We make teaching kits for schools and robot clubs and sell them through dealers. Our range ends at wheeled robots, and the dealers now ask for a small humanoid robot kit that walks and looks finished.

1. Two legs, two arms and a head, with 20 driven joints in all. A pupil's program must be able to set each joint and read back its position.
2. Volume: 2,000 kits a year.
3. Size, standing with its arms down: at most 460 mm high, 240 mm wide and 130 mm deep, to fit a classroom cupboard.
4. Mass ready to run: 1.8 kg.
5. It walks on a flat table for ten minutes at a stretch and lifts each foot by at least 15 mm. It raises an arm from hanging to level within half a second, and holds 50 g hung on either hand.
6. One hour on a charge at 7.4 V and 19 W on average.
7. It charges in place from our 12 V adaptor (5.5 x 2.1 mm barrel plug), takes programs through our lead (3.5 mm three-pole plug) and obeys our 38 kHz infrared handset.
8. It senses an obstacle 15 to 70 cm ahead, a touch on the head, a press in each palm and its own tilt. The face lights up.
9. Drives and wiring are covered. One jammed limb must not shut down the others.
10. Pupils build it with hand tools. A failed drive can be changed without breaking a glued joint. Use is indoors and dry.
11. Works cost at most 600 euros, with one-off costs spread over three years.
12. We have assembly benches, a test room and a small print shop. Our suppliers do sheet metal, turning, milling, die casting, plastics moulding, rubber, circuit boards and cable sets.

---

## What one leg has to carry

Standing on one leg is the hardest case. The hips lie 35.3 mm from the middle. The stance leg hangs under its own hip, so the moment on that hip's roll joint is the whole weight times 35.3 mm:

- at the 1.8 kg asked: 1.8 x 9.81 x 0.0353 = 0.62 N m
- at 2.05 kg, the sum of my estimates for the links: 0.71 N m

A level arm with 50 g on the hand is easy. The upper arm (87 g at 40 mm), the forearm (70 g at 107 mm) and the load (50 g at 178 mm) make 0.20 N m.

## The main choices

| Choice | Taken | Rejected | Why it loses |
|---|---|---|---|
| Drive | one size of serial-bus servo, 44 g, 1.2 N m stall | plain pulse servos | no position readback, and 20 leads to the controller |
| Leg drives | the same servo, but at the two hip rolls its stronger version in the same case, 60 g, 2.35 N m stall | the common servo at the hip rolls too | lasting torque is about a third of stall, so 0.71 N m needs about 2.1 N m of stall. In every other joint the stronger one would add 16 g and cost |
| Hip and ankle | pitch and roll axes cross | one above the other | each shaft is 10 mm from its case end, so hip and ankle add 40 mm before any bracket: 458 of 460 mm |
| Structure | U brackets inside, thin covers outside | load-bearing shells | the covers' screws would carry the joint loads |
| Brackets | moulded | folded aluminium | 15 U brackets a robot are 30,000 a year to cut and fold, and the keyed seats would be extra work |
| Battery | behind the pelvis | in the chest | the waist and shoulder servos leave no clear space for an 88 mm pack |

The cost aim decides the single size of servo case and the moulded brackets. Four roll brackets of one shape serve both hips and both ankles.

## Legs that fold and lift

Thigh and calf measure 82 and 81 mm along the leg. The knee axis lies 18 mm behind the line from hip to ankle, toward the side on which the leg folds. The price is that the leg is longest at 25 degrees of knee bend, so the robot walks from 40 degrees.

Going from hip 20 and knee 40 degrees to hip 45 and knee 80 shortens the leg from 165.5 to 147.4 mm. That lifts the foot by 18 mm.

At each hip and ankle the pitch servo's shaft lies crosswise and the roll servo stands behind it. Small joiners screw their corners together into one block.

## Hinges keyed to the servo

An acetal horn presses onto the servo's 24-tooth spline. A wedge-shaped key across its face, tapered 2 degrees a side, centres the bracket and drives it. At stall each half of the key carries 1.2 / 0.0126 = 95 N on about 4.4 x 0.9 mm, or 24 MPa. The stronger servo at a hip roll makes it 2.35 / 0.0126 = 187 N, or 47 MPa, under acetal's yield of about 60 MPa when cool. A warm horn yields sooner, so its key needs a stall test at running heat.

The bracket's other cheek turns on an acetal bush, so 15 of the hinges are held on both sides. The neck, the shoulder pitch and the hip yaw hang on their horns.

The hip yaw must also pass on the leg's tilting moment. A 24 mm acetal ring between servo and bracket takes it into the case: 0.71 / 0.012 = 59 N at the ring's edge. The shaft is left with an axial pull in place of most of the bending. Crossed ribs, 4 mm high on a 3 mm web, stiffen the roll bracket. I estimate its twist at under 2 degrees, to be tested.

## Sixty-six moulded shapes

| Pieces | Material | Process | What it asks of the shape |
|---|---|---|---|
| Brackets, plates, joiners, neck | PA6-GF30 | injection moulding | 3 mm cheeks pocketed to 2 mm floors, 1.2 mm ribs, side slides |
| Covers, hands, cases, head shells | ABS | injection moulding | 1.5 mm walls, draft, halves that meet on a plane |
| Visor, eyes, ears, brow, lens | PC | injection moulding | curved shells; pegs and rims that guide light |
| Horns, bushes, thrust rings | acetal | injection moulding | dry running faces |
| Cable clamps | TPE | injection moulding | a wedge that presses into its window |
| Controller and face boards | FR4 | etched and soldered | flat, screwed to posts |

Glass-filled nylon gives the brackets stiffness, and ABS is enough for the covers, which carry only light loads such as the hand with its 50 g, and for the sole, which a nylon plate backs. Thigh, calf and arm covers need left and right tools. Hip, ankle, shoulder, hand and foot pieces serve both sides.

Two wings on the battery holder reach 28 mm forward, past the hip yaw servos and just inside the chest cover's skirt. Without them about 26 mm of each servo's end and its lead would lie open. They taper from 1.8 to 1.2 mm and leave the mould with the holder. With the waist fully forward the skirt clears them by about 0.4 mm as drawn. Moulding tolerances and play in the waist can use that up, so they must be added up before the tools are cut, and the wings set further in if need be.

## Power and leads

The two-cell pack holds 7.4 x 3.0 = 22.2 Wh, which gives 1.17 hours at 19 W. At their lasting torque the 18 common servos and the two stronger ones take 18 x 0.57 + 2 x 1.2 = 12.7 A, under the 15 A main fuse.

Seven chains leave the controller: one for each hip, each shin and each arm, and one for waist and head. None has more than three servos, which take 1.7 A. In a hip chain, with the stronger servo at the 0.50 N m of walking, they take 2 x 0.57 + 0.8 = 1.9 A. Each chain has its own 2 A resettable fuse and each servo an overload cut-out, so a jammed limb should drop out alone.

Four-core leads cross the joints in loops near the axes. In the arm brackets the plug passes a window first, and a soft clamp then closes round the lead.

The controller sits on the back, with the charging jack, switch and serial jack along its top edge. Bought in are the servos, pack, gyro module, 10 to 80 cm distance sensor, infrared receiver, palm switches, touch foil, battery pads, plugs, screws and nuts.

## Building and mending

Each leg is built from the sole up, and the waist bracket joins the two. Waist, arms and head follow, then the body covers. The battery goes in next, and the controller board and its lid close the back.

The servos are held by screws. Glue holds only trim, the palm switches, the touch foil and the battery's pads. To change a servo, its covers come off and the horn is unscrewed and pulled from the spline; for those in the trunk and head the controller and body covers come off first. Charging is in place; changing the pack means taking off both the battery case and the controller lid, and lifting the board to reach its plug.

## Check against the brief

Four changes called for below are not yet in the model: it lacks the rubber sleeves, the higher step, the loose battery liner and the marks on the hip roll servos.

| Need | Verdict |
|---|---|
| 20 joints with readback | met: legs 12, arms 6, waist 1, head 1 |
| 460 x 240 x 130 mm | met: 418 high, 216 across the forearms, 116 from toe to battery case |
| 1.8 kg | missed by estimate: about 2.05 kg, of which the servos are 0.91 kg. I see no cheap way to save 0.25 kg, so a question to the buyer before moulds are ordered: may the kit weigh 2.05 kg and what the rubber sleeves add? |
| Foot lift 15 mm | to be tested: 18 mm by geometry, but 2 degrees of twist in the stance hip's bracket would take 70.6 x tan 2° = 2.5 mm of it, and the servos give a little too. With only about 0.5 mm to spare the step must be higher: hip 50 and knee 90 degrees would lift 25 mm by geometry, if nothing touches |
| Ten minutes' walking | to be tested: with each hip loaded half the time, 0.71 x √0.5 = 0.50 N m against about 2.35 / 3 = 0.78 lasting at the hip rolls, where the common servo's 0.4 would fall a fifth short. The servo's cut-outs set the real time, and the hip chain's 2 A fuse must hold 1.9 A when warm. Resettable fuses hold less then, so fuse, plugs and cores need a higher rating unless measured currents prove lower |
| Arm level in 0.5 s | to be tested: under load about 360 x (1 - 0.2 / 1.2) = 300 degrees a second, so 0.3 s before acceleration |
| 50 g on a hand | met by calculation: 0.20 N m against about 0.4 lasting |
| One hour | to be tested: 1.17 h at 19 W |
| Adaptor, lead, handset | to be tested on the finished board |
| Sensing and lights | to be tested; the distance sensor is rated for the range |
| Covered | missed at the open backs of the thighs and at the lead loops by the waist and elbows. Before release these places need soft rubber sleeves; a trial must show that they leave the joints free to move |
| Jammed limb | to be tested: separate fuses |
| Hand tools, drive change | open at the hip yaws: the battery liner is stuck over the screws that tie the holder to their joiners, and must lie loose under the pack instead. Elsewhere to be tested: no glued joint is in the way, but for the neck servo the crown must spring about 0.3 mm past the ears. The head is closed and its trim glued, the palm switches glued and the gyro soldered before packing |
| 600 euros | not costed: suppliers' prices, with the moulds spread over 6,000 kits, must be added up before release. One size of servo case, shared brackets and moulding serve it; 66 moulds are the main risk, and the stronger hip servos and the rubber sleeves come on top |

Other weak spots:

- The calf clears the foot by an estimated 0.3 mm with the toe fully up, and touches it if the ankle also rolls. A hip turns fully only with the legs apart, and swings fully forward only with the waist leaned back; an elbow bends fully only with the arms out. The controller must avoid these poses.
- The joints have no brakes, so the robot sinks when it is switched off.
- The horn's press fit must be checked on a real servo of each strength before its mould is cut, and the gyro module's pin order before the board is made.
- The two strengths of servo fit each other's places. Only the label and the metal shaft tell a pupil which one belongs at the hip roll, so it needs a colour mark matched on its bracket. The elbow's servo is a variant with a socket for the palm switch, and needs its label read too.
- The handset receiver and the distance sensor have alike plugs but need different inputs, so the receiver's lead is blue and the sensor's yellow, and each socket is ordered in its lead's colour.

design.py (build123d, millimetres) builds the pieces and their assembly, and ends with product, the parts list, where each made piece names the folder of its shop programs. Part 1 of 3:

FILE: design.py
"""A 20-axis humanoid kit of bus servos, moulded brackets and moulded covers."""
import math
from collections import defaultdict
from functools import cache

from build123d import *


def about(u, v, r):
    """In an outline: an arc of radius r about this centre. Other entries are corners, (u, v, radius)."""
    return (u, v, r, "centre")


# Axes
LEG_X, LEG_Y, KNEE_BACK = 35.3, -3.5, 18  # the knee lies behind the line from hip to ankle
ANKLE_Z, CALF, THIGH = 35, 81, 82
KNEE_Z = ANKLE_Z + CALF
HIP_Z = KNEE_Z + THIGH
WAIST_Z, SHOULDER_Z, ARM_X, UPPER_ARM = 279, 318, 86, 72  # the waist is a pitch hinge under the chest cover
SHOULDER_SERVO_X, NECK_TOP, HEAD_Z = 38, 353, 375.5

# HerkuleX DRS-0101 servo, and the stronger DRS-0201 in the same case: z along its shaft, x along its length
SERVO_NEAR, SERVO_FAR, SERVO_SIDE, SERVO_FACE = -10, 35, 12, 14
LUG_IN, LUG_SEAT, LUG_ROOM = 3, 11.3, 6.6  # corner lugs, tapped M2 from both faces
LUG_NEAR, LUG_FAR, LUG_Y = SERVO_NEAR + LUG_IN, SERVO_FAR - LUG_IN, SERVO_SIDE - LUG_IN
IDLER_D, IDLER_SEAT = 8, 16  # the boss opposite the shaft, tapped M3
SHAFT_D, SHAFT_FOOT, SHAFT_TOP = 6, 8, 17.3
SPLINE_ROOT, SPLINE_TEETH, SPLINE_GRIP, SPLINE_LEAD = 5.3, 24, 0.02, 0.35
PORT_X, PORT_WIDE, PORT_DEEP, PORT_Y = 21, 11, 5.4, 4  # the cross channel with both bus sockets
PLUG_WIDE, PLUG_THICK, PLUG_LONG, PLUG_IN = 9.8, 4.4, 6, 2  # JST PH, four poles at 2 mm
PLUG_Z, PLUG_BACK = PORT_DEEP - SERVO_FACE - PLUG_THICK / 2, PLUG_IN + PLUG_LONG
SWITCH_PLUG_WIDE, SWITCH_PLUG_IN = 5.8, 3  # JST PH, two poles: the switch input in the far end of the forearm's servo
HORN_D, HORN_BASE, HORN_FACE, HORN_PCD, CORING_D = 18, 14.2, 18.5, 13, 2.4
HORN_HOLES = (0, 130, 230, 50, 310, 180)  # degrees; a cheek takes the first three screws or the last three, a web five
KEY_REACH, KEY_WIDE, KEY_HIGH, KEY_TAPER, KEY_ROOM = 8.5, 3, 0.9, 2, 0.1  # a wedge across the horn's face centres the yoke and drives it without play
RING_D, RING_PLAY, RING_TAB = 24, 0.05, (5, 2)  # the thrust ring between a hip yaw servo and its yoke
BUSH_D, BUSH_FLANGE_D, BUSH_FLANGE, BUSH_FLOOR, BUSH_PLAY = 8, 11, 1.2, 2.4, 0.25
SPIGOT_D, SPIGOT_LONG, SPIGOT_SEAT = 5, 0.7, (5.1, 0.9)  # it centres the bush on its boss

# Screw holes and posts
CLEAR, CLEAR_M3, PILOT, POCKET_D = 2.3, 3.3, 1.6, 4.6
POST_D, POCKET_POST_D, POST_FLOOR, POST_DRAFT, PILOT_DEEP, PILOT_GRIP = 4.1, 6.6, 1.5, 0.6, 9, 6

# Skeleton
CHEEK, CHEEK_FLOOR, CHEEK_R, CHEEK_DRAFT, RIB, WEB, WEB_HALF, WIRE_HOLE = 3, 2, 10, 0.6, 1.2, 3, 12.5, 8
KNEE_YOKE_REACH, KNEE_YOKE_WEB, ARM_YOKE_REACH, HIP_YOKE_REACH = 20, 2.5, 24, 30
LEG_YOKE_REACH = THIGH - KNEE_YOKE_REACH
ARM_YOKE_PILOT, ARM_YOKE_BOSS = 17.5, 1.1
SPOT_D = 4.2
LEAD_WINDOW, CLAMP_GRIP, CLAMP_WALL = (14.6, 6.8, 11), 0.1, 0.8  # in the arm yoke, wide enough for a plug: place, width and length
PLUG_HOLE, PLUG_SLOT = 11, 5.2  # a round hole and a slot that pass a four-pole plug
TAB, JOINER_OUT, JOINER_Z = 1.5, 4.6, 10
JOINER_BLOCK, JOINER_WALL, JOINER_NUT = (3.2, 2.5, 3.8), 2, (3.96, 1.65)  # half width, height over and under the lug's seat; the slot that grips an M2 nut
CRADLE, IDLER_STAND, NUT_AF, NUT_FLOOR = 1.8, 6, 5.7, 3.5  # the servo's side backs the pivot's nut
KNEE_STAND = CALF - LEG_YOKE_REACH - SERVO_SIDE
ROLL_SERVO_U = SERVO_SIDE + IDLER_SEAT + 0.5
YOKE_FRONT = LEG_Y - SERVO_SIDE - IDLER_STAND - (HORN_FACE - IDLER_SEAT)
YOKE_REAR = LEG_Y + ROLL_SERVO_U + HORN_FACE
YOKE_NECK, YOKE_FRONT_R, YOKE_RIM = 13, 8, 3.8
LATTICE_HALF, LATTICE_HIGH, LATTICE_FROM, LATTICE_BAYS, LATTICE_RIB = 6, 7, 9.5, 3, 2  # crossed ribs that carry the roll torque from the rear cheek to the yaw horn
FOOT_SCREWS = [(x, y) for x in (-6, 6) for y in (-17, 32)]
HIP_SERVO_Z = HIP_Z + HIP_YOKE_REACH + HORN_FACE
WAIST_BASE_Z = HIP_SERVO_Z + SERVO_FACE + 0.2
SPACER = 2
HOLDER = UPPER_ARM - SERVO_FAR - JOINER_OUT - ARM_YOKE_REACH - 2 * SPACER
HOLDER_V, HOLDER_SCREW_U, HOLDER_HALF = -SERVO_FAR - JOINER_OUT - HOLDER / 2, 13.2, (15.6, 14)
PLATE, PLATE_Y = 2, SERVO_SIDE + JOINER_OUT
TORSO_PLATE = [(51.5, -3, 3), (51.5, 50, 3), (-51.5, 50, 3), (-51.5, -3, 3), (-25, -3, 2), (-22, 5, 2), (22, 5, 2), (25, -3, 2)]
SHOULDER_V = SHOULDER_Z - WAIST_Z
TORSO_JOINERS = [(SHOULDER_SERVO_X + JOINER_Z, SHOULDER_V - LUG_NEAR), (SHOULDER_SERVO_X - JOINER_Z, SHOULDER_V - LUG_FAR), (JOINER_Z, LUG_FAR)]
NECK_SCREW, BACK_SCREWS = (15, 45), [(43, 36), (43, 14)]
CHEST_SCREWS, CHEST_REST, DRIVER_HOLE = [(20.5, 46.5), (35, 0.5), (-43, 0.5)], (-27, 46.5), 4.4  # each screw is driven through a hole in the back plate
TORSO_WIRE_SLOT, TORSO_EYE = (21, 18), (27, 38)
NECK_D, NECK_FOOT_Z, NECK_LUG, NECK_WIRE_R = 36, 329.5, 4.4, 12.6

# Covers: each is an outline seen along its pull, a crown (height, centre u, v, radii along u and v) and an edge radius
WALL, DRAFT, SHUT, GATE_ROOM = 1.5, 1, 3, 0.5  # wall, draft of walls and of shut-offs, and room for a gate's stub
CORE, FORK = 17.6, 18.3  # half widths of a link inside a hinge, and of the gap in the cover round it
HORN_HOLE, SHOULDER_HOLE, BLOCK_EDGE, NECK_EDGE = 19, 28, 3.6, 3  # holes for the horns
BLOCK_END, BLOCK_TOP, BLOCK_BACK, BLOCK_FRONT = -37.5, 16, 44.8, -30  # a block's limits: two along v, two along u
BLOCK_CORNER = about(-LUG_Y, -LUG_FAR, 5)
BLOCK_REAR = [(BLOCK_BACK, BLOCK_END, 4.2), (BLOCK_BACK, BLOCK_TOP, 8)]
HIP_COVER = [(BLOCK_FRONT, BLOCK_TOP, 4), (BLOCK_FRONT, -19, 8), BLOCK_CORNER, *BLOCK_REAR]
ANKLE_COVER = [(BLOCK_FRONT, BLOCK_TOP, 8), (BLOCK_FRONT, -11, 6), BLOCK_CORNER, *BLOCK_REAR]
BLOCK_SCREW, BLOCK_SLOT = (-19.5, -13), (-24.8, -19.4, 5.5)
ANKLE_SCREW = (-15.6, 12)  # just under the calf's rim
BLOCK_KEY = (2.1, 8, -2, 9)  # a rib between the two servos: width, length, height and tip
THIGH_COVER = [(-30.5, 5.5, 6), (-32, -32, 300), (-30.3, -59, 20), (-21.5, -78, 15), about(KNEE_BACK, -THIGH, 14), (33, -63, 25), (53, -24, 80), (57, 3, 13), (26, 12.5, 70), (-9, 12.5, 30)]
THIGH_CROWN, THIGH_EDGE = (29.5, 11, -40, 200, 480), 3.5
THIGH_WINDOW, THIGH_SAG, THIGH_HEM = -22, 2.5, -64.5
THIGH_BAND = (-56.5, 2.4, 1.2, 0.3)  # the shallow band above the knee: height, width, arch, depth
THIGH_CAP = [(-23.5, 1, 5), (-25, -35, 200), (-21.5, -68, 12), (1, -76, 30), (28, -64, 8), (47, -24, 70), (50.5, -1, 8), (25, 7, 60), (-8, 7, 30)]
SEAM = (0.8, 0.35)  # round the thigh's cap: width and depth
THIGH_MEET, CALF_MEET = 10, 5  # where the screw posts of two halves meet
THIGH_SCREWS = [(-25, -39), (-23, -56), (26, -57.5)]
THIGH_KEY = (20.6, -43)  # a rib in the yoke's pocket: length and height
CALF_TOE = about(-9.5, 12.4, 22.3)
CALF_COVER = [CALF_TOE, (2, -10.5, 20), (38, -2, 70), (57.5, 8, 4.5), (26, 60, 7), about(KNEE_BACK, CALF, 17), (-27.5, 96.5, 4.5), (-31.3, 80, 50), (-32.3, 40, 500)]
CALF_CROWN, CALF_EDGE, CALF_WINDOW = (28.8, 9, 35, 185, 310), 3.5, 13
CALF_RECESS = [(-33, 106, 0), (-22.2, 84.5, 15), about(KNEE_BACK - 2.5, CALF - 1, 14.5), (45, 47.5, 0), (45, 106, 0)]
CALF_SCREWS = [(-24.5, 72), (-24.5, 58)]
FOOT_COVER = [(0, -61, 180), (27.5, -59.5, 8), (32.3, -15, 250), (28.5, 54, 11), (-28.5, 54, 11), (-32.3, -15, 250), (-27.5, -59.5, 8)]
FOOT_CROWN, FOOT_EDGE, FOOT_DRAFT, FOOT_RIM, TOE_TAB = (10.5, 0, -75, 330, -2400), 2.5, 8, 0.4, (20, 3.6)
FOOT_OPENING = 19  # its width, between the yoke's cheeks
SOLE_RIB, FOOT_PLATE, FOOT_PLATE_SIZE = 3.3, 1.7, (22, -45, 45, 8)
FOOT_COVER_SCREWS = [(x, y) for x in (-19.5, 19.5) for y in (-50, 46)]
SHOULDER_COVER = [(-26.1, 21.3, 3.6), (-26.1, -21.3, 3.6), about(0, 0, 15.2)]
SHOULDER_CROWN, SHOULDER_EDGE, SHOULDER_OPEN = (26, -10, 0, 260, 190), 3, -17.5
SHOULDER_SCREWS = [(-21.3, -16), (-21.3, 16)]
UPPER_ARM_COVER = [(17.3, -19.8, 5), (-2, -22.8, 40), (-18, -27.8, 5), (-18.6, -48, 300), about(0, -UPPER_ARM, 17.7), (19.4, -43, 150)]
UPPER_ARM_CROWN, ARM_EDGE = (26, 0, -48, 120, 420), 3.5
UPPER_ARM_NECK = [(14, 12, 5), (-14, 12, 5), (-14, -34, 5), (14, -34, 5)]
ELBOW_OPENING = [(26, -66, 0), (10, -66, 0), (-10, -49.5, 0), (-26, -49.5, 0), (-26, -96, 0), (26, -96, 0)]
FOREARM_COVER = [about(0, 0, 16.5), (-18.6, -35, 150), (-17.6, -56.5, 4.5), (20.3, -64, 4.5), (23, -32, 110)]
FOREARM_CROWN, WRIST_SCREW = (CORE, 1, -12, 220, 1100), (-11, -44)
HAND_PIN, HAND_HALF, HAND_PEG, HAND_PEG_TIP = (11.5, -46), 11.5, 3, 9.2  # the hand's root inside the forearm
HAND_DOWEL, PEG_PLAY = -8.5, 0.15  # the second peg, which keeps the hand from turning
HAND = [(HAND_HALF, 4.5, 3.5), (-HAND_HALF, 4.5, 3.5), (-HAND_HALF, -35, 200), (-10, -63.5, 4), (10, -63.5, 4), (HAND_HALF, -35, 200)]
HAND_BACK, HAND_PALM, HAND_CREST, HAND_R, HAND_CURL, HAND_EDGE = 6, -4.5, -29, 110, 9000, 3
PALM = [(8.8, -16.4, 2), (-8.8, -16.4, 2), (-8.2, -58, 2), (8.2, -58, 2)]
PALM_KEY, PALM_PAD = (-35, 4.5, -12.5), (-52.3, 3.9, -10.2)
PALM_EYE, FINGERTIP = (2.6, -8.2), (-60.4, 1.4)  # the hole in each side of the ridge: diameter and height; the one in the fingertip: place and diameter
PALM_SCREWS, PALM_SEAT, PALM_ROOT, PALM_STOP = [(-4.3, -20.5), (4.3, -20.5)], -2.5, -24, (-46, -4.7)
HAND_SWITCH, PALM_GAP = 10, 0.1  # the switch clicks 0.25 further on
CHEST_COVER = [(53.8, -48.5, 6), (58.8, 20, 400), (57.2, 55.5, 6), (0, 63, 300), (-57.2, 55.5, 6), (-58.8, 20, 400), (-53.8, -48.5, 6), (0, -56, 200)]
CHEST_CROWN, CHEST_ROLL, CHEST_EDGE, CHEST_DRAFT = (45, 0, -13, 330, 420), 39, 5, 1.5
CHEST_HEM = [(0, -13), (8, -15), (10, -33), (35, -47), (38, -70)]  # the side skirt: (forward, height)
BACK_HEM = [(0, -13), (16, -2), (40, 0)]
WINDOW, WINDOW_V, WINDOW_R = (48.5, 21), 25.8, 2.5
BEZEL_W, BEZEL_SCREW = 33, 29.5
SENSOR, SENSOR_LENS, SENSOR_SCREW, SENSOR_FOOT = (48, 20, 14), (31, 9, 4), 28, 2  # the sensor's case behind its lens
RECEIVER_X, RECEIVER_D, RECEIVER_SCREW = 37, 9, (37, 46)
BACK_Y, BACK_EDGE = 22.1, 4

# Controller and battery, on the back
CONTROLLER, CONTROLLER_R, CONTROLLER_Z, CONTROLLER_SPLIT = (108, 58.5, 33), 8, 309.2, 16
BOARD, BOARD_V, BOARD_THICK = (98, 52), -1, 1.6
BOARD_SCREWS = [(x, y) for x in (-45, 45) for y in (-20, 20)]
KEYS = [(x, -19.5) for x in (-37, -26.5, -16, 16, 26.5, 37)]
TONGUE, TONGUE_ROOT, TONGUE_SLIT, KEY_GAP, KEY_TURN = (5.8, 16.3), 13, 1.2, 0.2, 2  # the springy keys turn through gap and 0.25 of switch travel
LAMPS, CHARGE_LAMP = [(x, 17) for x in (-18, -12, -6, 0, 6, 12, 18)], (24, 17)
MICROPHONES, PHOTOCELL = [(-44.5, 11), (44.5, 11)], (44.6, -12)
JACK_X, SERIAL_X, SWITCH_X, BUZZER, GYRO = -34, 33, -12, (-41, -1), (36, -2)
HEADER_PITCH = 2.54  # standard 0.1 inch pin header
GYRO_ROWS = [(0, 4, 4), (HEADER_PITCH / 2, -4, 3)]  # the gyro's headers: middle and pin count; four pins and three let it go in one way round only
LIMB_PORTS, WAIST_PORT = {"hip": (13, -10.5), "shin": (24, -10.5), "arm": (35, -10.5)}, (18, -2)  # sockets under the board, the right limbs' at +x
SENSOR_PORTS, PORT_HIGH = [(-25, 7), (25, 7)], 8  # with its plug
BOARD_RESTS, THERMISTOR_X, BATTERY_WAY = [(-10, -27), (10, -27), (0, 20)], -17, -38
BATTERY_PORT, XT30_OUT, XT30_PITCH = (5, -20), 6.4, 5  # the mouth of the pack's socket: its plug lies along the board, where the waist can't press it onto the battery case
BATTERY_NOTCHES = [(BATTERY_WAY + 3.5, 20, 13.5), (-THERMISTOR_X, 10, 9)]  # in the controller's base, for the pack's leads: place, width and height
BATTERY_CASE, BATTERY_Z, BATTERY_SPLIT, PACK = (108, 37, 39), 248.5, 11.5, (88, 31.5, 30)
BATTERY_PAD = (70, 20, 8)  # foam, squeezed to 5.2, which leaves the cells 3 mm to swell
BATTERY_LINER = (90, 30, 0.3)  # it covers the heads of the holder's screws
BATTERY_SCREWS = [(x, y) for x in (-48.5, 48.5) for y in (-12, 12)]
HOLDER_WING = (1.8, 31, 51.7, 40)  # it closes the pelvis's side, between the hip's lead and the chest cover: thickness, height, place and tip

# Head, about its centre; its back
HEAD_R, JAW_TOP, JAW_TILT, CROWN_CUT, CROWN_TILT = 42.5, -14.5, 1, 13, 12.5
JAW = [(25, -31.5), (35.5, -25.5), (40, JAW_TOP)]
HEAD_POSTS = [(-22, -11), (22, -11), (-21, 17), (21, 17)]
NECK_SERVO_W = NECK_TOP + HORN_FACE - HEAD_Z
CARRIER_W, CARRIER = NECK_SERVO_W + SERVO_FACE + 0.2, 1.8
EYE, EYE_RING, EYE_WHITE, PUPIL, PUPIL_DROP = (21.3, 2.2), (11, 15.6), (8.6, 13.2), (6.4, 8.8), 2.6
EAR_R, EAR_PEG, EAR_FLAT, TRIM, BROW_RISE, BROW = 14, 4, 12, 1.4, 33, (27, -2.7, 1.3, 4.2)
LENS_D, LENS_UP, LENS_OUT, LENS_SEAT, HOOD_R = 4.2, 30.5, 32.6, 30.8, 3.6
GLUE = 0.08  # film under the glued trim
TONGUE_R, TONGUE_PLAY, TONGUE_DEEP, LOW_TONGUE, TOP_TONGUE = 39.7, 0.1, 2.3, (30.6, 4), 8  # they reach behind the rims of jaw and crown: inner radius, play, reach; place and width; width
BROW_LUG, EAR_TIP, MOUTH = (10, 3, 1.8), 33, (18, -23, 0.9)  # lugs: place, width, height; the jaw's thin window: width, lower edge, wall
FACE_BOARD, FACE_BOARD_V, FACE_BOARD_W, FACE_SCREWS = (56, 34), -3.2, 21.6, [(0, -6.5), (0, 10)]
FACE_PORT, TOUCH_PORT = (-15, 0), (15, 0)  # both stand on end, between the neck servo and the jaw's posts

# Leads
LEAD_D, SIGNAL_D, BATTERY_LEAD_D, BEND = 1.2, 0.9, 2.4, 3.1  # thickness of each flat lead; bend radius in thicknesses


def outline(entries, inset=0.0, z=0.0):
    """A closed outline of lines and tangent arcs, anticlockwise, moved inward by inset."""
    centres, lines, spans = [Vector(e[0], e[1], z) for e in entries], [], []
    radii = [e[2] if len(e) == 4 else 0 for e in entries]
    for k, a in enumerate(centres):
        n = (k + 1) % len(entries)
        gap = centres[n] - a
        heading = math.atan2(gap.Y, gap.X) + math.asin((radii[k] - radii[n]) / gap.length)
        way = Vector(math.cos(heading), math.sin(heading))
        out = Vector(way.Y, -way.X)
        lines.append((a + out * (radii[k] - inset), way, out, heading))
    for k, entry in enumerate(entries):
        (p, way, out, heading), (q, _, next_out, next_heading) = lines[k - 1], lines[k]
        turn = (next_heading - heading) % math.tau
        if len(entry) == 4:
            centre, r = centres[k], entry[2] - inset
        else:
            turn -= math.tau * (turn > math.pi)
            side = math.copysign(1, turn)
            r = side * max(entry[2] - side * inset, 0.2) if entry[2] else 0
            centre = p + way * ((q - p).dot(next_out) / way.dot(next_out) - r * math.tan(turn / 2)) - out * r
        middle = Vector(math.sin(heading + turn / 2), -math.cos(heading + turn / 2))
        spans.append((centre + out * r, centre + middle * r, centre + next_out * r, r))
    edges = []
    for (start, middle, end, r), after in zip(spans, spans[1:] + spans[:1]):
        if r:
            edges.append(Edge.make_three_point_arc(start, middle, end))
        edges.append(Edge.make_line(end, after[0]))
    return Wire(edges)


def oblong(u0, u1, v0, v1, r=0):
    return [(u1, v0, r), (u1, v1, r), (u0, v1, r), (u0, v0, r)]


def centred(wide, high, r=0, u=0, v=0):
    return oblong(u - wide / 2, u + wide / 2, v - high / 2, v + high / 2, r)


def both(points):
    """The points and their twins on the other side."""
    return [(side * u, v) for u, v in points for side in (1, -1)]


def prism(entries, z0, z1, draft=0.0, inset=0.0):
    """The outline drawn from z0 to z1, narrowing by the draft."""
    if not draft:
        return Solid.extrude(Face(outline(entries, inset, z0)), (0, 0, z1 - z0))
    return Solid.make_loft([outline(entries, inset, z0), outline(entries, inset + abs(z1 - z0) * math.tan(math.radians(draft)), z1)], ruled=True)


def pin(at, d, z0, z1, draft=0.0):
    """A round post or hole along z, d across at z0 and widening toward z1."""
    place, long = Plane((*at, z0), z_dir=(0, 0, z1 - z0)), abs(z1 - z0)
    if not draft:
        return Solid.make_cylinder(d / 2, long, place)
    return Solid.make_cone(d / 2, d / 2 + long * math.tan(math.radians(draft)), long, place)


def rod(start, way, d, long):
    return Solid.make_cylinder(d / 2, long, Plane(start, z_dir=way))


def dome(crown):
    """The height of a crown over (u, v)."""
    high, cu, cv, ru, rv = crown
    return lambda u, v: high - (u - cu) ** 2 / (2 * ru) - (v - cv) ** 2 / (2 * rv)


def under(height, entries, inset=0.0, margin=3.0):
    """All that lies under a crowned surface, or inset below it, over an outline."""
    box = outline(entries).bounding_box()

    def spot(i, j):
        u, v = box.min.X - margin + (box.size.X + 2 * margin) * i / 10, box.min.Y - margin + (box.size.Y + 2 * margin) * j / 10
        w = height(u, v)
        return (u, v, w - inset * math.hypot(1, (height(u + 0.01, v) - w) * 100, (height(u, v + 0.01) - w) * 100))

    return Solid.extrude(Face.make_surface_from_array_of_points([[spot(i, j) for i in range(11)] for j in range(11)], tol=0.01, min_deg=3, max_deg=4), (0, 0, -150))


def pad(entries, height, edge, inset=0.0, base=0.0, draft=DRAFT):
    """A cover's body: a drafted wall from base up to a flat or crowned face, with a round edge. With inset: the room inside it."""
    sunk = 1.0 if inset else 0.0
    start = inset - sunk * math.tan(math.radians(draft))
    if callable(height):
        box = outline(entries).bounding_box()
        peak = max(height(box.center().X, box.min.Y + box.size.Y * k / 10) for k in range(11))
        body = (prism(entries, base - sunk, peak + 2, draft, start) & under(height, entries, inset)).solid()
    else:
        body = prism(entries, base - sunk, height - inset, draft, start)
    top = max(body.faces(), key=lambda face: face.normal_at().Z)
    return body.fillet(edge - inset, top.edges()) if edge > inset + 0.1 else body


def pocket_post(at, tip, top=50):
    return pin(at, POCKET_POST_D, tip, top, POST_DRAFT)


def pocket(at, tip, floor=POST_FLOOR, top=52):
    """The well for a screw's head in a post that ends at tip, and its hole."""
    return [pin(at, POCKET_D, tip + floor, top, POST_DRAFT), pin(at, CLEAR, tip - 0.5, tip + floor + 0.5)]


def pilot_post(at, tip, top=50):
    return pin(at, POST_D, tip, top, POST_DRAFT)


def pilot(at, tip, deep=PILOT_DEEP, grip=PILOT_GRIP):
    """A tapping screw's hole: straight as far as the thread grips, and drafted beyond."""
    way = math.copysign(1, deep)
    if abs(deep) < grip + 1:
        return pin(at, PILOT, tip - way / 2, tip + deep)
    return pin(at, PILOT, tip - way / 2, tip + way * grip).fuse(pin(at, PILOT, tip + way * grip, tip + deep, -POST_DRAFT))


def tied(post, at, tip, toward_wall):
    """A post that is drawn out to join the wall beside it."""
    return post(at, tip).fuse(post((at[0] + toward_wall[0], at[1] + toward_wall[1]), tip))


def notch(u, v, along, wide, high, long=8):
    """A cable's way through a wall, open to the parting; along: the wall's normal, "u" or "v"."""
    return pad(centred(*((long, wide) if along == "u" else (wide, long)), 2, u, v), high, 1, base=-1, draft=SHUT)


def mirrored(piece, plane=Plane.YZ):
    with BuildPart() as twin:
        add(piece)
        mirror(about=plane, mode=Mode.REPLACE)
    return twin.part


def serration(play=0.0):
    return [(((SHAFT_D, SPLINE_ROOT)[k % 2] / 2 + play) * math.cos(k * math.pi / SPLINE_TEETH), ((SHAFT_D, SPLINE_ROOT)[k % 2] / 2 + play) * math.sin(k * math.pi / SPLINE_TEETH), 0) for k in range(2 * SPLINE_TEETH)]


# Leg covers: u backward, v up (down in the ankle block's), z out of the leg's middle plane

def block_skin(entries, inset=0.0):
    return pad(entries, CORE, BLOCK_EDGE, inset)


def block_openings(entries):
    """The slot in which the yoke's front cheek swings, the way for the roll horn, and the cable ways."""
    front, rear, low = BLOCK_SLOT
    return [prism(oblong(front - 0.3, rear + 0.3, low, BLOCK_TOP + 4), -1, CORE + 1, DRAFT), rod((BLOCK_BACK - 4, 0, 0), (1, 0, 0), HORN_HOLE, 8),
            *(prism(centred(6.5, 9, 1.5, 16, v), -1, CORE + 1, DRAFT) for v in [BLOCK_END] + [BLOCK_TOP] * (entries is HIP_COVER))]


def block_screws(entries):
    return [BLOCK_SCREW] + [ANKLE_SCREW] * (entries is ANKLE_COVER)


def block_cover(entries, screwed):
    """Half the cover of a hip or ankle block; both servos point to -v."""
    lug, ear = (-LUG_Y, -LUG_FAR), LUG_SEAT + TAB
    wide, long, v, tip = BLOCK_KEY
    key = prism(centred(wide, long, 0, (SERVO_SIDE + ROLL_SERVO_U - SERVO_FACE) / 2, v), CORE, tip, POST_DRAFT)
    posts = [pocket_post(at, 0) if screwed else tied(pilot_post, at, 0, (0, 2)) if at == ANKLE_SCREW else pilot_post(at, 0) for at in block_screws(entries)]
    with BuildPart() as cover:
        add(block_skin(entries))
        add(block_skin(entries, WALL).cut(key, pocket_post(lug, ear), *posts), mode=Mode.SUBTRACT)
        add(block_openings(entries), mode=Mode.SUBTRACT)
        add([pin((0, 0), HORN_HOLE, SERVO_FACE, CORE + 1), *pocket(lug, ear)], mode=Mode.SUBTRACT)
        add([hole for at in block_screws(entries) for hole in (pocket(at, 0) if screwed else [pilot(at, 0, CORE - 3)])], mode=Mode.SUBTRACT)
    return cover.part


def make_hip_cover_top():
    return block_cover(HIP_COVER, False)


def make_hip_cover_bottom():
    return mirrored(block_cover(HIP_COVER, True), Plane.XY)


def make_ankle_cover_top():
    return block_cover(ANKLE_COVER, False)


def make_ankle_cover_bottom():
    return mirrored(block_cover(ANKLE_COVER, True), Plane.XY)


HORN_SCREW = (-HORN_PCD / 2, 0)  # the inner leg covers share one hole of the horn
CHEEK_OUT, CHEEK_SEAT, CHEEK_BOSS = HORN_FACE + CHEEK, HORN_FACE + CHEEK_FLOOR, HORN_FACE + CHEEK + ARM_YOKE_BOSS
HORN_POST, HORN_POST_FLOOR = CHEEK_OUT + 0.2, 0.8


def horn_post():
    return [pocket_post(HORN_SCREW, HORN_POST), pin(HORN_SCREW, SPOT_D - 0.3, CHEEK_SEAT, HORN_POST + 1)]


def horn_pocket():
    return [*pocket(HORN_SCREW, HORN_POST, HORN_POST_FLOOR), pin(HORN_SCREW, CLEAR, HORN_FACE, HORN_POST + 1)]


def thigh_skin(inset=0.0, base=FORK):
    return pad(THIGH_COVER, dome(THIGH_CROWN), THIGH_EDGE, inset, base)


def thigh_opening():
    """All between the two side walls but the front."""
    return prism([(-40, THIGH_HEM, 0), (-40, -104, 0), (66, -104, 0), (66, 20, 0), (-40, 20, 0), (-40, THIGH_WINDOW, 0), (-18, THIGH_WINDOW, 0), (-18, THIGH_HEM, 0)], -FORK - 1, FORK, DRAFT, -0.65)


def thigh_sag():
    """The curved lower edge of the hip's window."""
    corners = [(-40, THIGH_WINDOW - 0.4, -FORK), (-40, THIGH_WINDOW - THIGH_SAG, 0), (-40, THIGH_WINDOW, FORK - 0.3), (-40, THIGH_WINDOW + 6, FORK - 0.3), (-40, THIGH_WINDOW + 6, -FORK)]
    rim = Wire([Edge.make_three_point_arc(*corners[:3]), *(Edge.make_line(a, b) for a, b in zip(corners[2:], corners[3:] + corners[:1]))])
    return Solid.extrude(Face(rim), (13, 0, 0))


def thigh_band():
    low, wide, arch, deep = THIGH_BAND
    lower, upper = ([(-40, v, -FORK - 0.5), (-40, v + arch, 0), (-40, v, FORK + 0.5)] for v in (low, low + wide))
    rim = Wire([Edge.make_three_point_arc(*lower), Edge.make_line(lower[2], upper[2]), Edge.make_three_point_arc(*upper[::-1]), Edge.make_line(upper[0], lower[0])])
    return Solid.extrude(Face(rim), (12, 0, 0)).cut(thigh_skin(deep, -FORK))


def thigh_seam():
    """The seam round the cap on the thigh's outer side."""
    wide, deep = SEAM
    return prism(THIGH_CAP, FORK + 2, THIGH_CROWN[0] + 1).cut(prism(THIGH_CAP, FORK, THIGH_CROWN[0] + 2, 0, wide), under(dome(THIGH_CROWN), THIGH_COVER, deep))


def thigh_key():
    """It keeps the cover from turning about its screw in the horn."""
    long, v = THIGH_KEY
    return prism(centred(long, WALL, 0.5, v=v), CHEEK_SEAT + 0.1, THIGH_CROWN[0], -POST_DRAFT)


@cache
def make_thigh_outer_left():
    with BuildPart() as cover:
        add(thigh_skin(base=-FORK))
        add(thigh_skin(WALL, -FORK).cut(thigh_key()), mode=Mode.SUBTRACT)
        add(thigh_opening(), mode=Mode.SUBTRACT)
        add([thigh_sag(), thigh_band(), thigh_seam()], mode=Mode.SUBTRACT)
        add([pilot_post(at, THIGH_MEET, dome(THIGH_CROWN)(*at) - WALL / 2) for at in THIGH_SCREWS])
        add([pilot(at, THIGH_MEET, dome(THIGH_CROWN)(*at) - THIGH_MEET - WALL) for at in THIGH_SCREWS], mode=Mode.SUBTRACT)
    return cover.part


def make_thigh_outer_right():
    return mirrored(make_thigh_outer_left(), Plane.XY)


@cache
def make_thigh_inner_right():
    with BuildPart() as cover:
        add(thigh_skin())
        add(thigh_skin(WALL).cut(thigh_key(), *horn_post(), *(pocket_post(at, -THIGH_MEET) for at in THIGH_SCREWS)), mode=Mode.SUBTRACT)
        add([pocket_post(at, -THIGH_MEET, FORK) for at in THIGH_SCREWS])
        add([*horn_pocket(), *(hole for at in THIGH_SCREWS for hole in pocket(at, -THIGH_MEET))], mode=Mode.SUBTRACT)
    return cover.part


def make_thigh_inner_left():
    return mirrored(make_thigh_inner_right(), Plane.XY)


@cache
def calf_skin(inset=0.0):
    """The calf, with the flat on which the thigh's side swings."""
    body = pad(CALF_COVER, dome(CALF_CROWN), CALF_EDGE, inset)
    return body.cut(prism(CALF_RECESS, CORE - inset, 32, -DRAFT, -inset)).solid()


def calf_openings():
    """The ankle block's room, the room for the yoke's end, and the cable's way at the top."""
    return [pad([(-42, CALF_WINDOW, 2), (-42, -20, 2), (68, -20, 2), (68, 49, 2), (15, 49, 2), (-20, CALF_WINDOW, 2)], FORK, 1.5, base=-1), notch(0, -CHEEK_R, "v", 22, CHEEK_OUT + 0.4, 14), notch(KNEE_BACK - PORT_X, CALF + 16, "v", 7, 14)]


CALF_LUG = (KNEE_BACK - LUG_FAR, CALF + LUG_Y)


def calf_cover(screwed):
    posts = [*horn_post(), *(pocket_post(at, -CALF_MEET) for at in CALF_SCREWS)] if screwed else [pilot_post(at, CALF_MEET) for at in CALF_SCREWS] + [pin((0, 30), 2, CHEEK_SEAT + 0.1, 40, DRAFT)]
    with BuildPart() as cover:
        add(calf_skin())
        add(calf_skin(WALL).cut(pocket_post(CALF_LUG, LUG_SEAT), *posts), mode=Mode.SUBTRACT)
        if screwed:
            add([pocket_post(at, -CALF_MEET, 1) for at in CALF_SCREWS])
        add(calf_openings(), mode=Mode.SUBTRACT)
        add([pin((KNEE_BACK, CALF), HORN_HOLE, SERVO_FACE, CORE + 1), *pocket(CALF_LUG, LUG_SEAT)], mode=Mode.SUBTRACT)
        add([*horn_pocket(), *(hole for at in CALF_SCREWS for hole in pocket(at, -CALF_MEET))] if screwed else [pilot(at, CALF_MEET, 16.5) for at in CALF_SCREWS], mode=Mode.SUBTRACT)
    return cover.part


@cache
def make_calf_outer_left():
    return calf_cover(False)


def make_calf_outer_right():
    return mirrored(make_calf_outer_left(), Plane.XY)


@cache
def make_calf_inner_right():
    return calf_cover(True)


def make_calf_inner_left():
    return mirrored(make_calf_inner_right(), Plane.XY)


def foot_skin(inset=0.0):
    return pad(FOOT_COVER, dome(FOOT_CROWN), FOOT_EDGE, inset, FOOT_RIM, FOOT_DRAFT)


def toe_notch():
    half, high = TOE_TAB
    return prism(oblong(-half, half, -66, -55), -1, high, SHUT)


def make_foot_top():
    with BuildPart() as cover:
        add(foot_skin())
        add(foot_skin(WALL).cut(*(pilot_post(at, SOLE_RIB) for at in FOOT_COVER_SCREWS)), mode=Mode.SUBTRACT)
        add(toe_notch(), mode=Mode.SUBTRACT)
        with BuildSketch(Plane.XY.offset(6)):  # the opening for the yoke
            with Locations((0, (YOKE_FRONT + YOKE_REAR) / 2)):
                RectangleRounded(FOOT_OPENING, YOKE_REAR - YOKE_FRONT + 2 * CHEEK + 1.4, 0.8)
            with Locations((0, YOKE_REAR + CHEEK / 2)):
                RectangleRounded(2 * CHEEK_R + 1, CHEEK + 1.4, 0.8)
        extrude(amount=10, mode=Mode.SUBTRACT)
        add([pilot(at, SOLE_RIB, dome(FOOT_CROWN)(*at) - SOLE_RIB - 1.1) for at in FOOT_COVER_SCREWS], mode=Mode.SUBTRACT)
    return cover.part


SOLE_WELLS = FOOT_SCREWS + FOOT_COVER_SCREWS


def make_foot_bottom():
    """The sole: it lies inside the foot top's skirt, and its tab shows at the toe; its ribs and wells"""
    half, high = TOE_TAB
    with BuildPart() as sole:
        add(prism(FOOT_COVER, 0, SOLE_RIB, FOOT_DRAFT, WALL + 0.2))
        add(prism(oblong(-40, 40, FOOT_COVER[3][1] - WALL - GATE_ROOM - 0.2, 60), -1, SOLE_RIB + 1, -FOOT_DRAFT), mode=Mode.SUBTRACT)  # room at the heel for the gate's stub
        add(prism(FOOT_COVER, 0, high - 0.3, FOOT_DRAFT) & prism(oblong(-half, half, -66, -56.5), -1, high, SHUT, 0.3))
        ribs = [prism(centred(70, RIB, v=v), 1, 4) for v in (-36, -17, 0, 17, 32)] + [pin(at, POCKET_POST_D, 4, 1) for at in SOLE_WELLS]
        add(prism(FOOT_COVER, WALL, 4, 0, 2 * WALL + 0.8).cut(*ribs), mode=Mode.SUBTRACT)
        add([hole for at in SOLE_WELLS for hole in (pin(at, POCKET_D, -1, SOLE_RIB - POST_FLOOR), pin(at, CLEAR, 0, 4))], mode=Mode.SUBTRACT)
    return sole.part


# Arm covers: u outward, v up, z out of the arm's middle plane

NEAR_LUGS = [(-LUG_Y, -LUG_NEAR), (LUG_Y, -LUG_NEAR)]
FAR_LUGS = [(-LUG_Y, -LUG_FAR), (LUG_Y, -LUG_FAR)]


def horn_keyhole():
    """The horn's hole, opened into the wells of the two screws beside it."""
    ways = [Rot(0, 0, math.degrees(math.atan2(v, u))) * prism(oblong(6, math.hypot(u, v), -2, 2), SERVO_FACE + 0.1, CORE + 1, -DRAFT) for u, v in NEAR_LUGS]
    return [pin((0, 0), HORN_HOLE, SERVO_FACE + 0.1, CORE + 1, DRAFT), *ways, *(hole for at in NEAR_LUGS for hole in pocket(at, LUG_SEAT))]


def shoulder_skin(inset=0.0):
    return pad(SHOULDER_COVER, dome(SHOULDER_CROWN), SHOULDER_EDGE, inset)


def shoulder_openings(rear):
    return [prism(oblong(SHOULDER_OPEN, 24, -28, 28), -1, FORK, DRAFT), rod((-30, 0, 0), (1, 0, 0), HORN_HOLE, 6)] + [notch(-26, 0, "u", 7, 16.5, 6)] * rear


def corner_post(at):
    """A pilot's post that fills its corner of the shoulder, so that no thin steel stands behind it."""
    return prism(centred(3 * POST_D, 3 * POST_D, POST_D / 2, at[0] - POST_D, at[1] + math.copysign(POST_D, at[1])), 0, 30, -POST_DRAFT)


def shoulder_cover(rear):
    cheek_screw = (-ARM_YOKE_PILOT, 0)
    posts = [pocket_post(at, 0) for at in SHOULDER_SCREWS] + [pocket_post(cheek_screw, CHEEK_BOSS)] if rear else [corner_post(at) for at in SHOULDER_SCREWS] + [pin(cheek_screw, 3.5, CHEEK_BOSS + 0.1, 30)]
    with BuildPart() as cover:
        add(shoulder_skin())
        add(shoulder_skin(WALL).cut(*posts), mode=Mode.SUBTRACT)
        add(shoulder_openings(rear), mode=Mode.SUBTRACT)
        add([*pocket(cheek_screw, CHEEK_BOSS), *(hole for at in SHOULDER_SCREWS for hole in pocket(at, 0))] if rear else [pilot(at, 0, 17) for at in SHOULDER_SCREWS], mode=Mode.SUBTRACT)
    return cover.part


def make_shoulder_front():
    return shoulder_cover(False)


def make_shoulder_back():
    return shoulder_cover(True)


@cache
def upper_arm_skin(inset=0.0):
    return pad(UPPER_ARM_COVER, dome(UPPER_ARM_CROWN), ARM_EDGE, inset).fuse(pad(UPPER_ARM_NECK, CORE, NECK_EDGE, inset)).solid()


def upper_arm_openings(rear):
    return [prism(ELBOW_OPENING, -1, FORK, DRAFT)] + [notch(-14, -PORT_X + 1, "u", 8, 14, 5)] * rear


HOLDER_SCREWS = both([(HOLDER_SCREW_U, HOLDER_V)])


def upper_arm_cover(rear):
    with BuildPart() as cover:
        add(upper_arm_skin())
        posts = [pocket_post(at, LUG_SEAT) for at in NEAR_LUGS] + [tied(pocket_post, (u, v), HOLDER_HALF[1], (u / 8, 0)) if rear else pin((u, v), 2, HOLDER_HALF[1] + 0.1, 30, DRAFT) for u, v in HOLDER_SCREWS]
        add(upper_arm_skin(WALL).cut(*posts), mode=Mode.SUBTRACT)
        add(upper_arm_openings(rear), mode=Mode.SUBTRACT)
        add(horn_keyhole() + [hole for at in HOLDER_SCREWS for hole in pocket(at, HOLDER_HALF[1])] * rear, mode=Mode.SUBTRACT)
    return cover.part


@cache
def make_upper_arm_front_left():
    return upper_arm_cover(False)


def make_upper_arm_front_right():
    return mirrored(make_upper_arm_front_left())


@cache
def make_upper_arm_back_right():
    return upper_arm_cover(True)


def make_upper_arm_back_left():
    return mirrored(make_upper_arm_back_right())


def forearm_skin(inset=0.0):
    return pad(FOREARM_COVER, dome(FOREARM_CROWN), ARM_EDGE, inset)


def forearm_openings(rear):
    """The hand's way out, and the cable's way in."""
    u = HAND_PIN[0]
    return [prism(oblong(u + HAND_PALM - 1.2, u + HAND_BACK + 0.3, -68, -56), -1, HAND_HALF + 0.2, DRAFT)] + [prism(centred(7, 7, 1.5, 0, 16), -1, CORE + 1, DRAFT)] * rear


def forearm_cover(rear):
    posts = [tied(pocket_post, (u, v), LUG_SEAT, (u / 8, v / 8)) for u, v in NEAR_LUGS] + [pin(at, 2.2, LUG_SEAT + 0.1, 20, DRAFT) for at in FAR_LUGS]
    dowel = (HAND_PIN[0], HAND_PIN[1] + HAND_DOWEL)
    posts += [pin(dowel, HAND_PEG, HAND_PEG_TIP, CORE)]
    posts += [pocket_post(WRIST_SCREW, 0), pocket_post(HAND_PIN, HAND_HALF)] if rear else [pilot_post(WRIST_SCREW, 0), pilot_post(HAND_PIN, HAND_HALF), pin(HAND_PIN, HAND_PEG, HAND_PEG_TIP, HAND_HALF + 1)]
    with BuildPart() as cover:
        add(forearm_skin())
        add(forearm_skin(WALL).cut(*posts), mode=Mode.SUBTRACT)
        add(forearm_openings(rear), mode=Mode.SUBTRACT)
        add(horn_keyhole() + (pocket(WRIST_SCREW, 0) + pocket(HAND_PIN, HAND_HALF) if rear else [pilot(WRIST_SCREW, 0, 15)]), mode=Mode.SUBTRACT)
    return cover.part


@cache
def make_forearm_front_left():
    return forearm_cover(False)


def make_forearm_front_right():
    return mirrored(make_forearm_front_left())


@cache
def make_forearm_back_right():
    return forearm_cover(True)


def make_forearm_back_left():
    return mirrored(make_forearm_back_right())


def curl(v):
    """How far the hand bends toward the palm at v."""
    return (v - HAND_CREST) ** 2 / (2 * HAND_R) - (v - HAND_CREST) ** 3 / HAND_CURL


def palm_side(inset=0.0, margin=3.0):
    """All on the palm's side of the hand's rim."""
    return under(lambda u, v: HAND_PALM - 0.65 * curl(v), HAND, inset, margin)


def hand_skin(inset=0.0):
    return pad(HAND, lambda u, v: HAND_BACK - curl(v) - u * u / 120, HAND_EDGE, inset, -14)


SWITCH_SEAT = PALM_KEY[2] + WALL + PALM_GAP + HAND_SWITCH


def wrist_holes(side):
    """The first takes the front cover's peg or the back cover's screw, so that one hand serves both arms; the second, a short slot, takes a peg of each."""
    seat, wide = side * (HAND_PEG_TIP - 0.2), HAND_PEG + PEG_PLAY
    slot = Plane.YZ * prism(centred(wide + 0.6, wide, wide / 2 - 0.01, HAND_DOWEL), seat, seat + side * 4)
    return [rod((side * 4, 0, 0), (side, 0, 0), PILOT, 9).fuse(rod((seat, 0, 0), (side, 0, 0), wide, 4)), slot]

def make_hand():
    """A curved, ribbed shell about its wrist pin; z points away from the palm."""
    inside = [prism(centred(30, RIB, v=v), 8, -1 - curl(v), 0.6) for v in (-12, -28)] + [prism(centred(30, RIB, v=PALM_STOP[0]), 8, PALM_STOP[1], 0.6)]
    inside += [pilot_post(at, PALM_SEAT, 8) for at in PALM_SCREWS] + [prism(centred(7, RIB, v=PALM_KEY[0] + v), 8, SWITCH_SEAT, 0.6) for v in (-2, 2)]
    inside += [prism(centred(12, 5.6, u=u), 8, -2.8, 0.6) for u in (-9.5, 9.5)] + [prism(centred(POST_D + 1, 2 * POST_D, 1.5, v=FINGERTIP[0] - POST_D / 2 - 0.1), -14, 8, -POST_DRAFT)]
    with BuildPart() as hand:
        add(hand_skin())
        add(hand_skin(WALL).cut(*inside), mode=Mode.SUBTRACT)
        add(palm_side(), mode=Mode.SUBTRACT)
        add([pilot(at, PALM_SEAT, 6.4) for at in PALM_SCREWS], mode=Mode.SUBTRACT)
        add([*wrist_holes(1), *wrist_holes(-1), pin((0, FINGERTIP[0]), FINGERTIP[1], -14, -curl(FINGERTIP[0]) + 3)], mode=Mode.SUBTRACT)
    return hand.part


def palm_ridges(inset=0.0):
    return [pad(centred(wide, 2 * half, 3.6, v=v), -top, 3, inset, 3, 3).mirror(Plane.XY) for wide, (v, half, top) in ((15.5, PALM_KEY), (14.5, PALM_PAD))]


def palm_eye(side):
    return rod((side * 4, PALM_KEY[0], PALM_EYE[1]), (side, 0, 0), PALM_EYE[0], 4.2)


def make_palm():
    """Screwed at its root, it springs onto the push switch under its ridge; a rib of the hand stops it."""
    with BuildPart() as palm:
        add(prism(PALM, 0, -16, DRAFT) & palm_side(WALL * 0.2))
        add(palm_side(WALL * 1.2), mode=Mode.SUBTRACT)
        add([ridge & palm_side(WALL * 0.7) for ridge in palm_ridges()])
        add([pin((u, v), POCKET_POST_D, PALM_SEAT, HAND_PALM - 0.65 * curl(v) - 1, DRAFT) for u, v in PALM_SCREWS])
        add([*palm_ridges(WALL), palm_eye(1), palm_eye(-1)], mode=Mode.SUBTRACT)
        add([hole for at in PALM_SCREWS for hole in (pin(at, POCKET_D, PALM_SEAT - POST_FLOOR, -12, DRAFT), pin(at, CLEAR, 0, -6))], mode=Mode.SUBTRACT)
    return palm.part


# Body covers: u across, v up from the waist, z out of the torso's middle plane

def chest_height(u, v):
    return dome(CHEST_CROWN)(u, v) - ((v - CHEST_CROWN[2]) / CHEST_ROLL) ** 4


def chest_skin(inset=0.0):
    return pad(CHEST_COVER, chest_height, CHEST_EDGE, inset, draft=CHEST_DRAFT)


def body_openings(hem, rear=False):
    """The hem over the pelvis, and half of each hole for the shoulder horns with their leads, the neck and the receiver."""
    corners = [(-100, v, w) for w, v in [(-5, hem[0][1]), *hem, (hem[-1][0], -100), (-5, -100)]]
    return [Solid.extrude(Face(Wire.make_polygon(corners)), (200, 0, 0)), *(rod((side * 54, SHOULDER_V, 0), (side, 0, 0), SHOULDER_HOLE, 8) for side in (1, -1)),
            rod((0, 52, 0), (0, 1, 0), NECK_D + 0.6, 14), rod(((-1 if rear else 1) * RECEIVER_X, 52, 0), (0, 1, 0), RECEIVER_D + 0.6, 12)]


def make_chest_cover():
    posts = [(at, PLATE_Y + PLATE) for at in (*CHEST_SCREWS, CHEST_REST)] + [(at, BEZEL_W + WALL) for at in both([(BEZEL_SCREW, WINDOW_V)])]
    with BuildPart() as cover:
        add(chest_skin())
        add(chest_skin(WALL).cut(*(pilot_post(at, tip) for at, tip in posts)), mode=Mode.SUBTRACT)
        add(body_openings(CHEST_HEM), mode=Mode.SUBTRACT)
        with BuildSketch(Plane.XY.offset(30)), Locations((0, WINDOW_V)):
            RectangleRounded(*WINDOW, WINDOW_R)
        extrude(amount=20, mode=Mode.SUBTRACT)
        add([pilot(at, tip, min(17, chest_height(*at) - tip - 1.3)) for at, tip in posts], mode=Mode.SUBTRACT)
    return cover.part


def make_inner_chest():
    """The black tray behind the window, through which the distance sensor looks."""
    wide, high = WINDOW
    with BuildPart() as bezel:
        add(prism(centred(wide + 3.2, high + 3.2, WINDOW_R + 1.6, v=WINDOW_V), BEZEL_W, 46, DRAFT) & under(chest_height, CHEST_COVER, WALL + 0.15))
        with BuildSketch(Plane.XY.offset(BEZEL_W)), Locations((0, WINDOW_V)):
            SlotCenterToCenter(2 * BEZEL_SCREW, 6.5)
        extrude(amount=WALL)
        add(prism(centred(wide, high, WINDOW_R, v=WINDOW_V), BEZEL_W + WALL, 46, -DRAFT), mode=Mode.SUBTRACT)
        with BuildSketch(Plane.XY.offset(BEZEL_W)):
            with Locations((0, WINDOW_V)):
                RectangleRounded(SENSOR_LENS[0] + 1, SENSOR_LENS[1] + 1, 1)
            with Locations(*both([(BEZEL_SCREW, WINDOW_V)])):
                Circle(CLEAR / 2)
        extrude(amount=WALL, mode=Mode.SUBTRACT)
    return bezel.part


def back_skin(inset=0.0):
    return pad(CHEST_COVER, BACK_Y, BACK_EDGE, inset, draft=CHEST_DRAFT)


WIRE_WINDOW = centred(74, 30, 4, v=27)


def make_back_cover():
    with BuildPart() as cover:
        add(back_skin())
        add(back_skin(WALL).cut(*(pin(at, 5.4, PLATE_Y + PLATE, 30) for at in both(BACK_SCREWS))), mode=Mode.SUBTRACT)
        add(body_openings(BACK_HEM, True), mode=Mode.SUBTRACT)
        add([prism(WIRE_WINDOW, BACK_Y - 3, BACK_Y + 1), *(pin(at, CLEAR, PLATE_Y, BACK_Y + 1) for at in both(BACK_SCREWS))], mode=Mode.SUBTRACT)
    return cover.part


def case_skin(size, r, high, edge, inset=0.0):
    return pad(centred(*size[:2], r), high, edge, inset, draft=CHEST_DRAFT)


BASE_SCREWS = [(u, v + WAIST_Z - CONTROLLER_Z) for u, v in both(BACK_SCREWS)]
LID_HIGH = CONTROLLER[2] - CONTROLLER_SPLIT
TACT_HIGH = 5.05
TOP_OPENINGS = [(JACK_X, 12, 12, 0), (SWITCH_X, 15, 8, 4), (SERIAL_X, 11, 8, 3)]  # place, width, height in the lid and in the base


def base_openings():
    """The ways of the battery's leads, and room for a fingertip at the switch and for the serial plug's body."""
    return [*(notch(u, -CONTROLLER[1] / 2, "v", wide, high) for u, wide, high in BATTERY_NOTCHES), *(notch(-u, CONTROLLER[1] / 2, "v", wide, high) for u, wide, _, high in TOP_OPENINGS if high)]


def make_controller_base():
    """z points to the torso, from the board's upper face."""
    with BuildPart() as base:
        add(case_skin(CONTROLLER, CONTROLLER_R, CONTROLLER_SPLIT, 2))
        add(case_skin(CONTROLLER, CONTROLLER_R, CONTROLLER_SPLIT, 2, WALL).cut(*(pilot_post(at, BOARD_THICK) for at in BOARD_SCREWS), *(pin(at, 2.4, BOARD_THICK, 20, POST_DRAFT) for at in BOARD_RESTS)), mode=Mode.SUBTRACT)
        add(base_openings(), mode=Mode.SUBTRACT)
        add([Pos(0, WAIST_Z - CONTROLLER_Z) * prism(WIRE_WINDOW, 12, 18), *(pin(at, CLEAR, 12, 18) for at in BASE_SCREWS), *(pilot(at, BOARD_THICK, 12) for at in BOARD_SCREWS)], mode=Mode.SUBTRACT)
    return base.part


def lid_openings():
    """Charging jack, power switch and serial jack, along the top."""
    return [notch(u, CONTROLLER[1] / 2, "v", wide, high) for u, wide, high, _ in TOP_OPENINGS]


def make_controller_lid():
    """Six keys spring on their own tongues."""
    with BuildPart() as lid:
        add(case_skin(CONTROLLER, CONTROLLER_R, LID_HIGH, 4))
        posts = [pocket_post(at, 0) for at in BOARD_SCREWS] + [pin(at, 2.4, TACT_HIGH + KEY_GAP, 30, POST_DRAFT) for at in KEYS]
        add(case_skin(CONTROLLER, CONTROLLER_R, LID_HIGH, 4, WALL).cut(*posts), mode=Mode.SUBTRACT)
        add(lid_openings(), mode=Mode.SUBTRACT)
        with BuildSketch(Plane.XY.offset(LID_HIGH - 2)):
            with Locations(*((u, v + TONGUE_ROOT) for u, v in KEYS)):
                RectangleRounded(TONGUE[0] + 2 * TONGUE_SLIT, TONGUE[1] + TONGUE_SLIT, 2, align=(Align.CENTER, Align.MAX))
                RectangleRounded(TONGUE[0], 2 * TONGUE[1], 1, mode=Mode.SUBTRACT)
            with Locations(*LAMPS, CHARGE_LAMP):
                Circle(1.2)
            with Locations(PHOTOCELL):
                Circle(2)
            with Locations(*MICROPHONES), PolarLocations(1.8, 3):
                Circle(0.8)
            with Locations(BUZZER), GridLocations(3, 3, 3, 3):
                Circle(0.8)
        extrude(amount=3, mode=Mode.SUBTRACT)
        add([hole for at in BOARD_SCREWS for hole in pocket(at, 0)], mode=Mode.SUBTRACT)
    return lid.part


HOLDER_JOINERS = [(u, HIP_SERVO_Z - BATTERY_Z + v) for u, v in both([(LEG_X - LUG_NEAR, -JOINER_Z), (LEG_X - LUG_NEAR, JOINER_Z)])]
CASE_HIGH = BATTERY_CASE[2] - BATTERY_SPLIT
PACK_FRONT = BATTERY_SPLIT - PLATE


def battery_openings():
    return [notch(BATTERY_WAY, BATTERY_CASE[1] / 2, "v", 14, 6, 5)]


def make_battery_holder():
    """z points to the pelvis, whose sides its wings close. The pack lies flat on its floor, in which the screws are sunk."""
    thick, high, out, tip = HOLDER_WING
    with BuildPart() as holder:
        add(case_skin(BATTERY_CASE, 5, BATTERY_SPLIT, 2))
        add(case_skin(BATTERY_CASE, 5, BATTERY_SPLIT, 2, WALL).cut(*(pilot_post(at, 0) for at in BATTERY_SCREWS), prism(centred(120, 50), PACK_FRONT, 15)), mode=Mode.SUBTRACT)
        add([*battery_openings(), *(pilot(at, 0, 9) for at in BATTERY_SCREWS)], mode=Mode.SUBTRACT)
        add([prism(centred(thick, high, 0, side * out), BATTERY_SPLIT - WALL, tip, POST_DRAFT) for side in (1, -1)])
        with Locations(*(Plane((*at, PACK_FRONT), z_dir=(0, 0, -1)) for at in HOLDER_JOINERS)):
            CounterSinkHole(CLEAR / 2, 2.25, PLATE, 90)
    return holder.part


def make_battery_case():
    with BuildPart() as case:
        add(case_skin(BATTERY_CASE, 5, CASE_HIGH, 4))
        inside = [tied(pocket_post, (u, v), 0, (u / 25, 0)) for u, v in BATTERY_SCREWS]
        add(case_skin(BATTERY_CASE, 5, CASE_HIGH, 4, WALL).cut(*inside), mode=Mode.SUBTRACT)
        add([hole for at in BATTERY_SCREWS for hole in pocket(at, 0)], mode=Mode.SUBTRACT)
    return case.part


# Head: about its centre. The jaw and crown stand upright; the other pieces have v up and z out of the head

def ball(r):
    """Its poles and seam lie where no piece of the head is."""
    return Solid.make_sphere(r, Plane((0, 0, 0), x_dir=(0, 0, -1), z_dir=(0, 1, 0)))


def above(level, tilt):
    """All above a plane through the head that rises toward the face by tilt."""
    return Pos(0, 0, level) * Rot(-tilt, 0, 0) * prism(centred(200, 200), 0, 100)


def band():
    """The room between jaw and crown, seen from the face."""
    return Plane.XZ.location.inverse() * above(JAW_TOP, -JAW_TILT).cut(above(CROWN_CUT, CROWN_TILT)).solid()


def jaw_skin(inset=0.0):
    (r0, z0), (r1, z1), (r2, z2) = JAW
    with BuildPart() as bowl:
        with BuildSketch(Plane.XZ):
            add(Face(outline([(-5, z0, 0), (r0 + 4.5, z0, 12), (r1 + 2.3, z1 + 3.5, 25), (r2 + 1.3, z2 + 4, 0), (r2 + 1.3, z2 + 10, 0), (-5, z2 + 10, 0)], inset)))
            split(bisect_by=Plane.YZ)
        revolve(axis=Axis.Z)
    return bowl.part.solid()


CHIN_HOLES = both([(7, -26)])


def make_jaw():
    floor = JAW[0][1]
    with BuildPart() as jaw:
        add(jaw_skin())
        add(jaw_skin(WALL), mode=Mode.SUBTRACT)
        add(jaw_skin(MOUTH[2]) & prism(oblong(-MOUTH[0] / 2, MOUTH[0] / 2, -50, 0), MOUTH[1], 0, -DRAFT), mode=Mode.SUBTRACT)  # the mouth's lamps glow through it
        add(above(JAW_TOP, -JAW_TILT), mode=Mode.SUBTRACT)
        add([pin(at, POCKET_POST_D, CARRIER_W, floor - 2, POST_DRAFT) & jaw_skin(WALL / 2).fuse(above(JAW_TOP, 0)) for at in HEAD_POSTS])
        add([hole for at in HEAD_POSTS for hole in (pin(at, POCKET_D, CARRIER_W - POST_FLOOR, floor - 2, POST_DRAFT), pin(at, CLEAR, CARRIER_W + 1, CARRIER_W - 3))], mode=Mode.SUBTRACT)
        add([pin((0, 0), NECK_D + 1, floor - 1, floor + 3), *(pin(at, 3, floor - 1, floor + 5) for at in CHIN_HOLES)], mode=Mode.SUBTRACT)
    return jaw.part


def oval(size, at, z0=10, z1=50, grow=0.0, draft=0.0):
    """An elliptic post that has its size three quarters of the way out of the head, and narrows outward by the draft."""
    ends = [(z, grow - (z - 0.75 * HEAD_R) * math.tan(math.radians(draft))) for z in (z0, z1)]
    rims = [Wire.make_ellipse(size[0] + more, size[1] + more, Plane((*at, z))) for z, more in ends]
    return Solid.make_loft(rims, ruled=True) if draft else Solid.extrude(Face(rims[0]), (0, 0, z1 - z0))


def ear_notches():
    """The holes for the ears' pegs, each in a flat under the ear."""
    return [rod((side * start, 0, 0), (side, 0, 0), d, HEAD_R + 0.5 - start) for side in (1, -1) for start, d in ((36, EAR_PEG + 0.2), (HEAD_R - 0.3, EAR_FLAT))]


def head_shell(inside=HEAD_R - WALL, outside=HEAD_R):
    return ball(outside).cut(ball(inside))
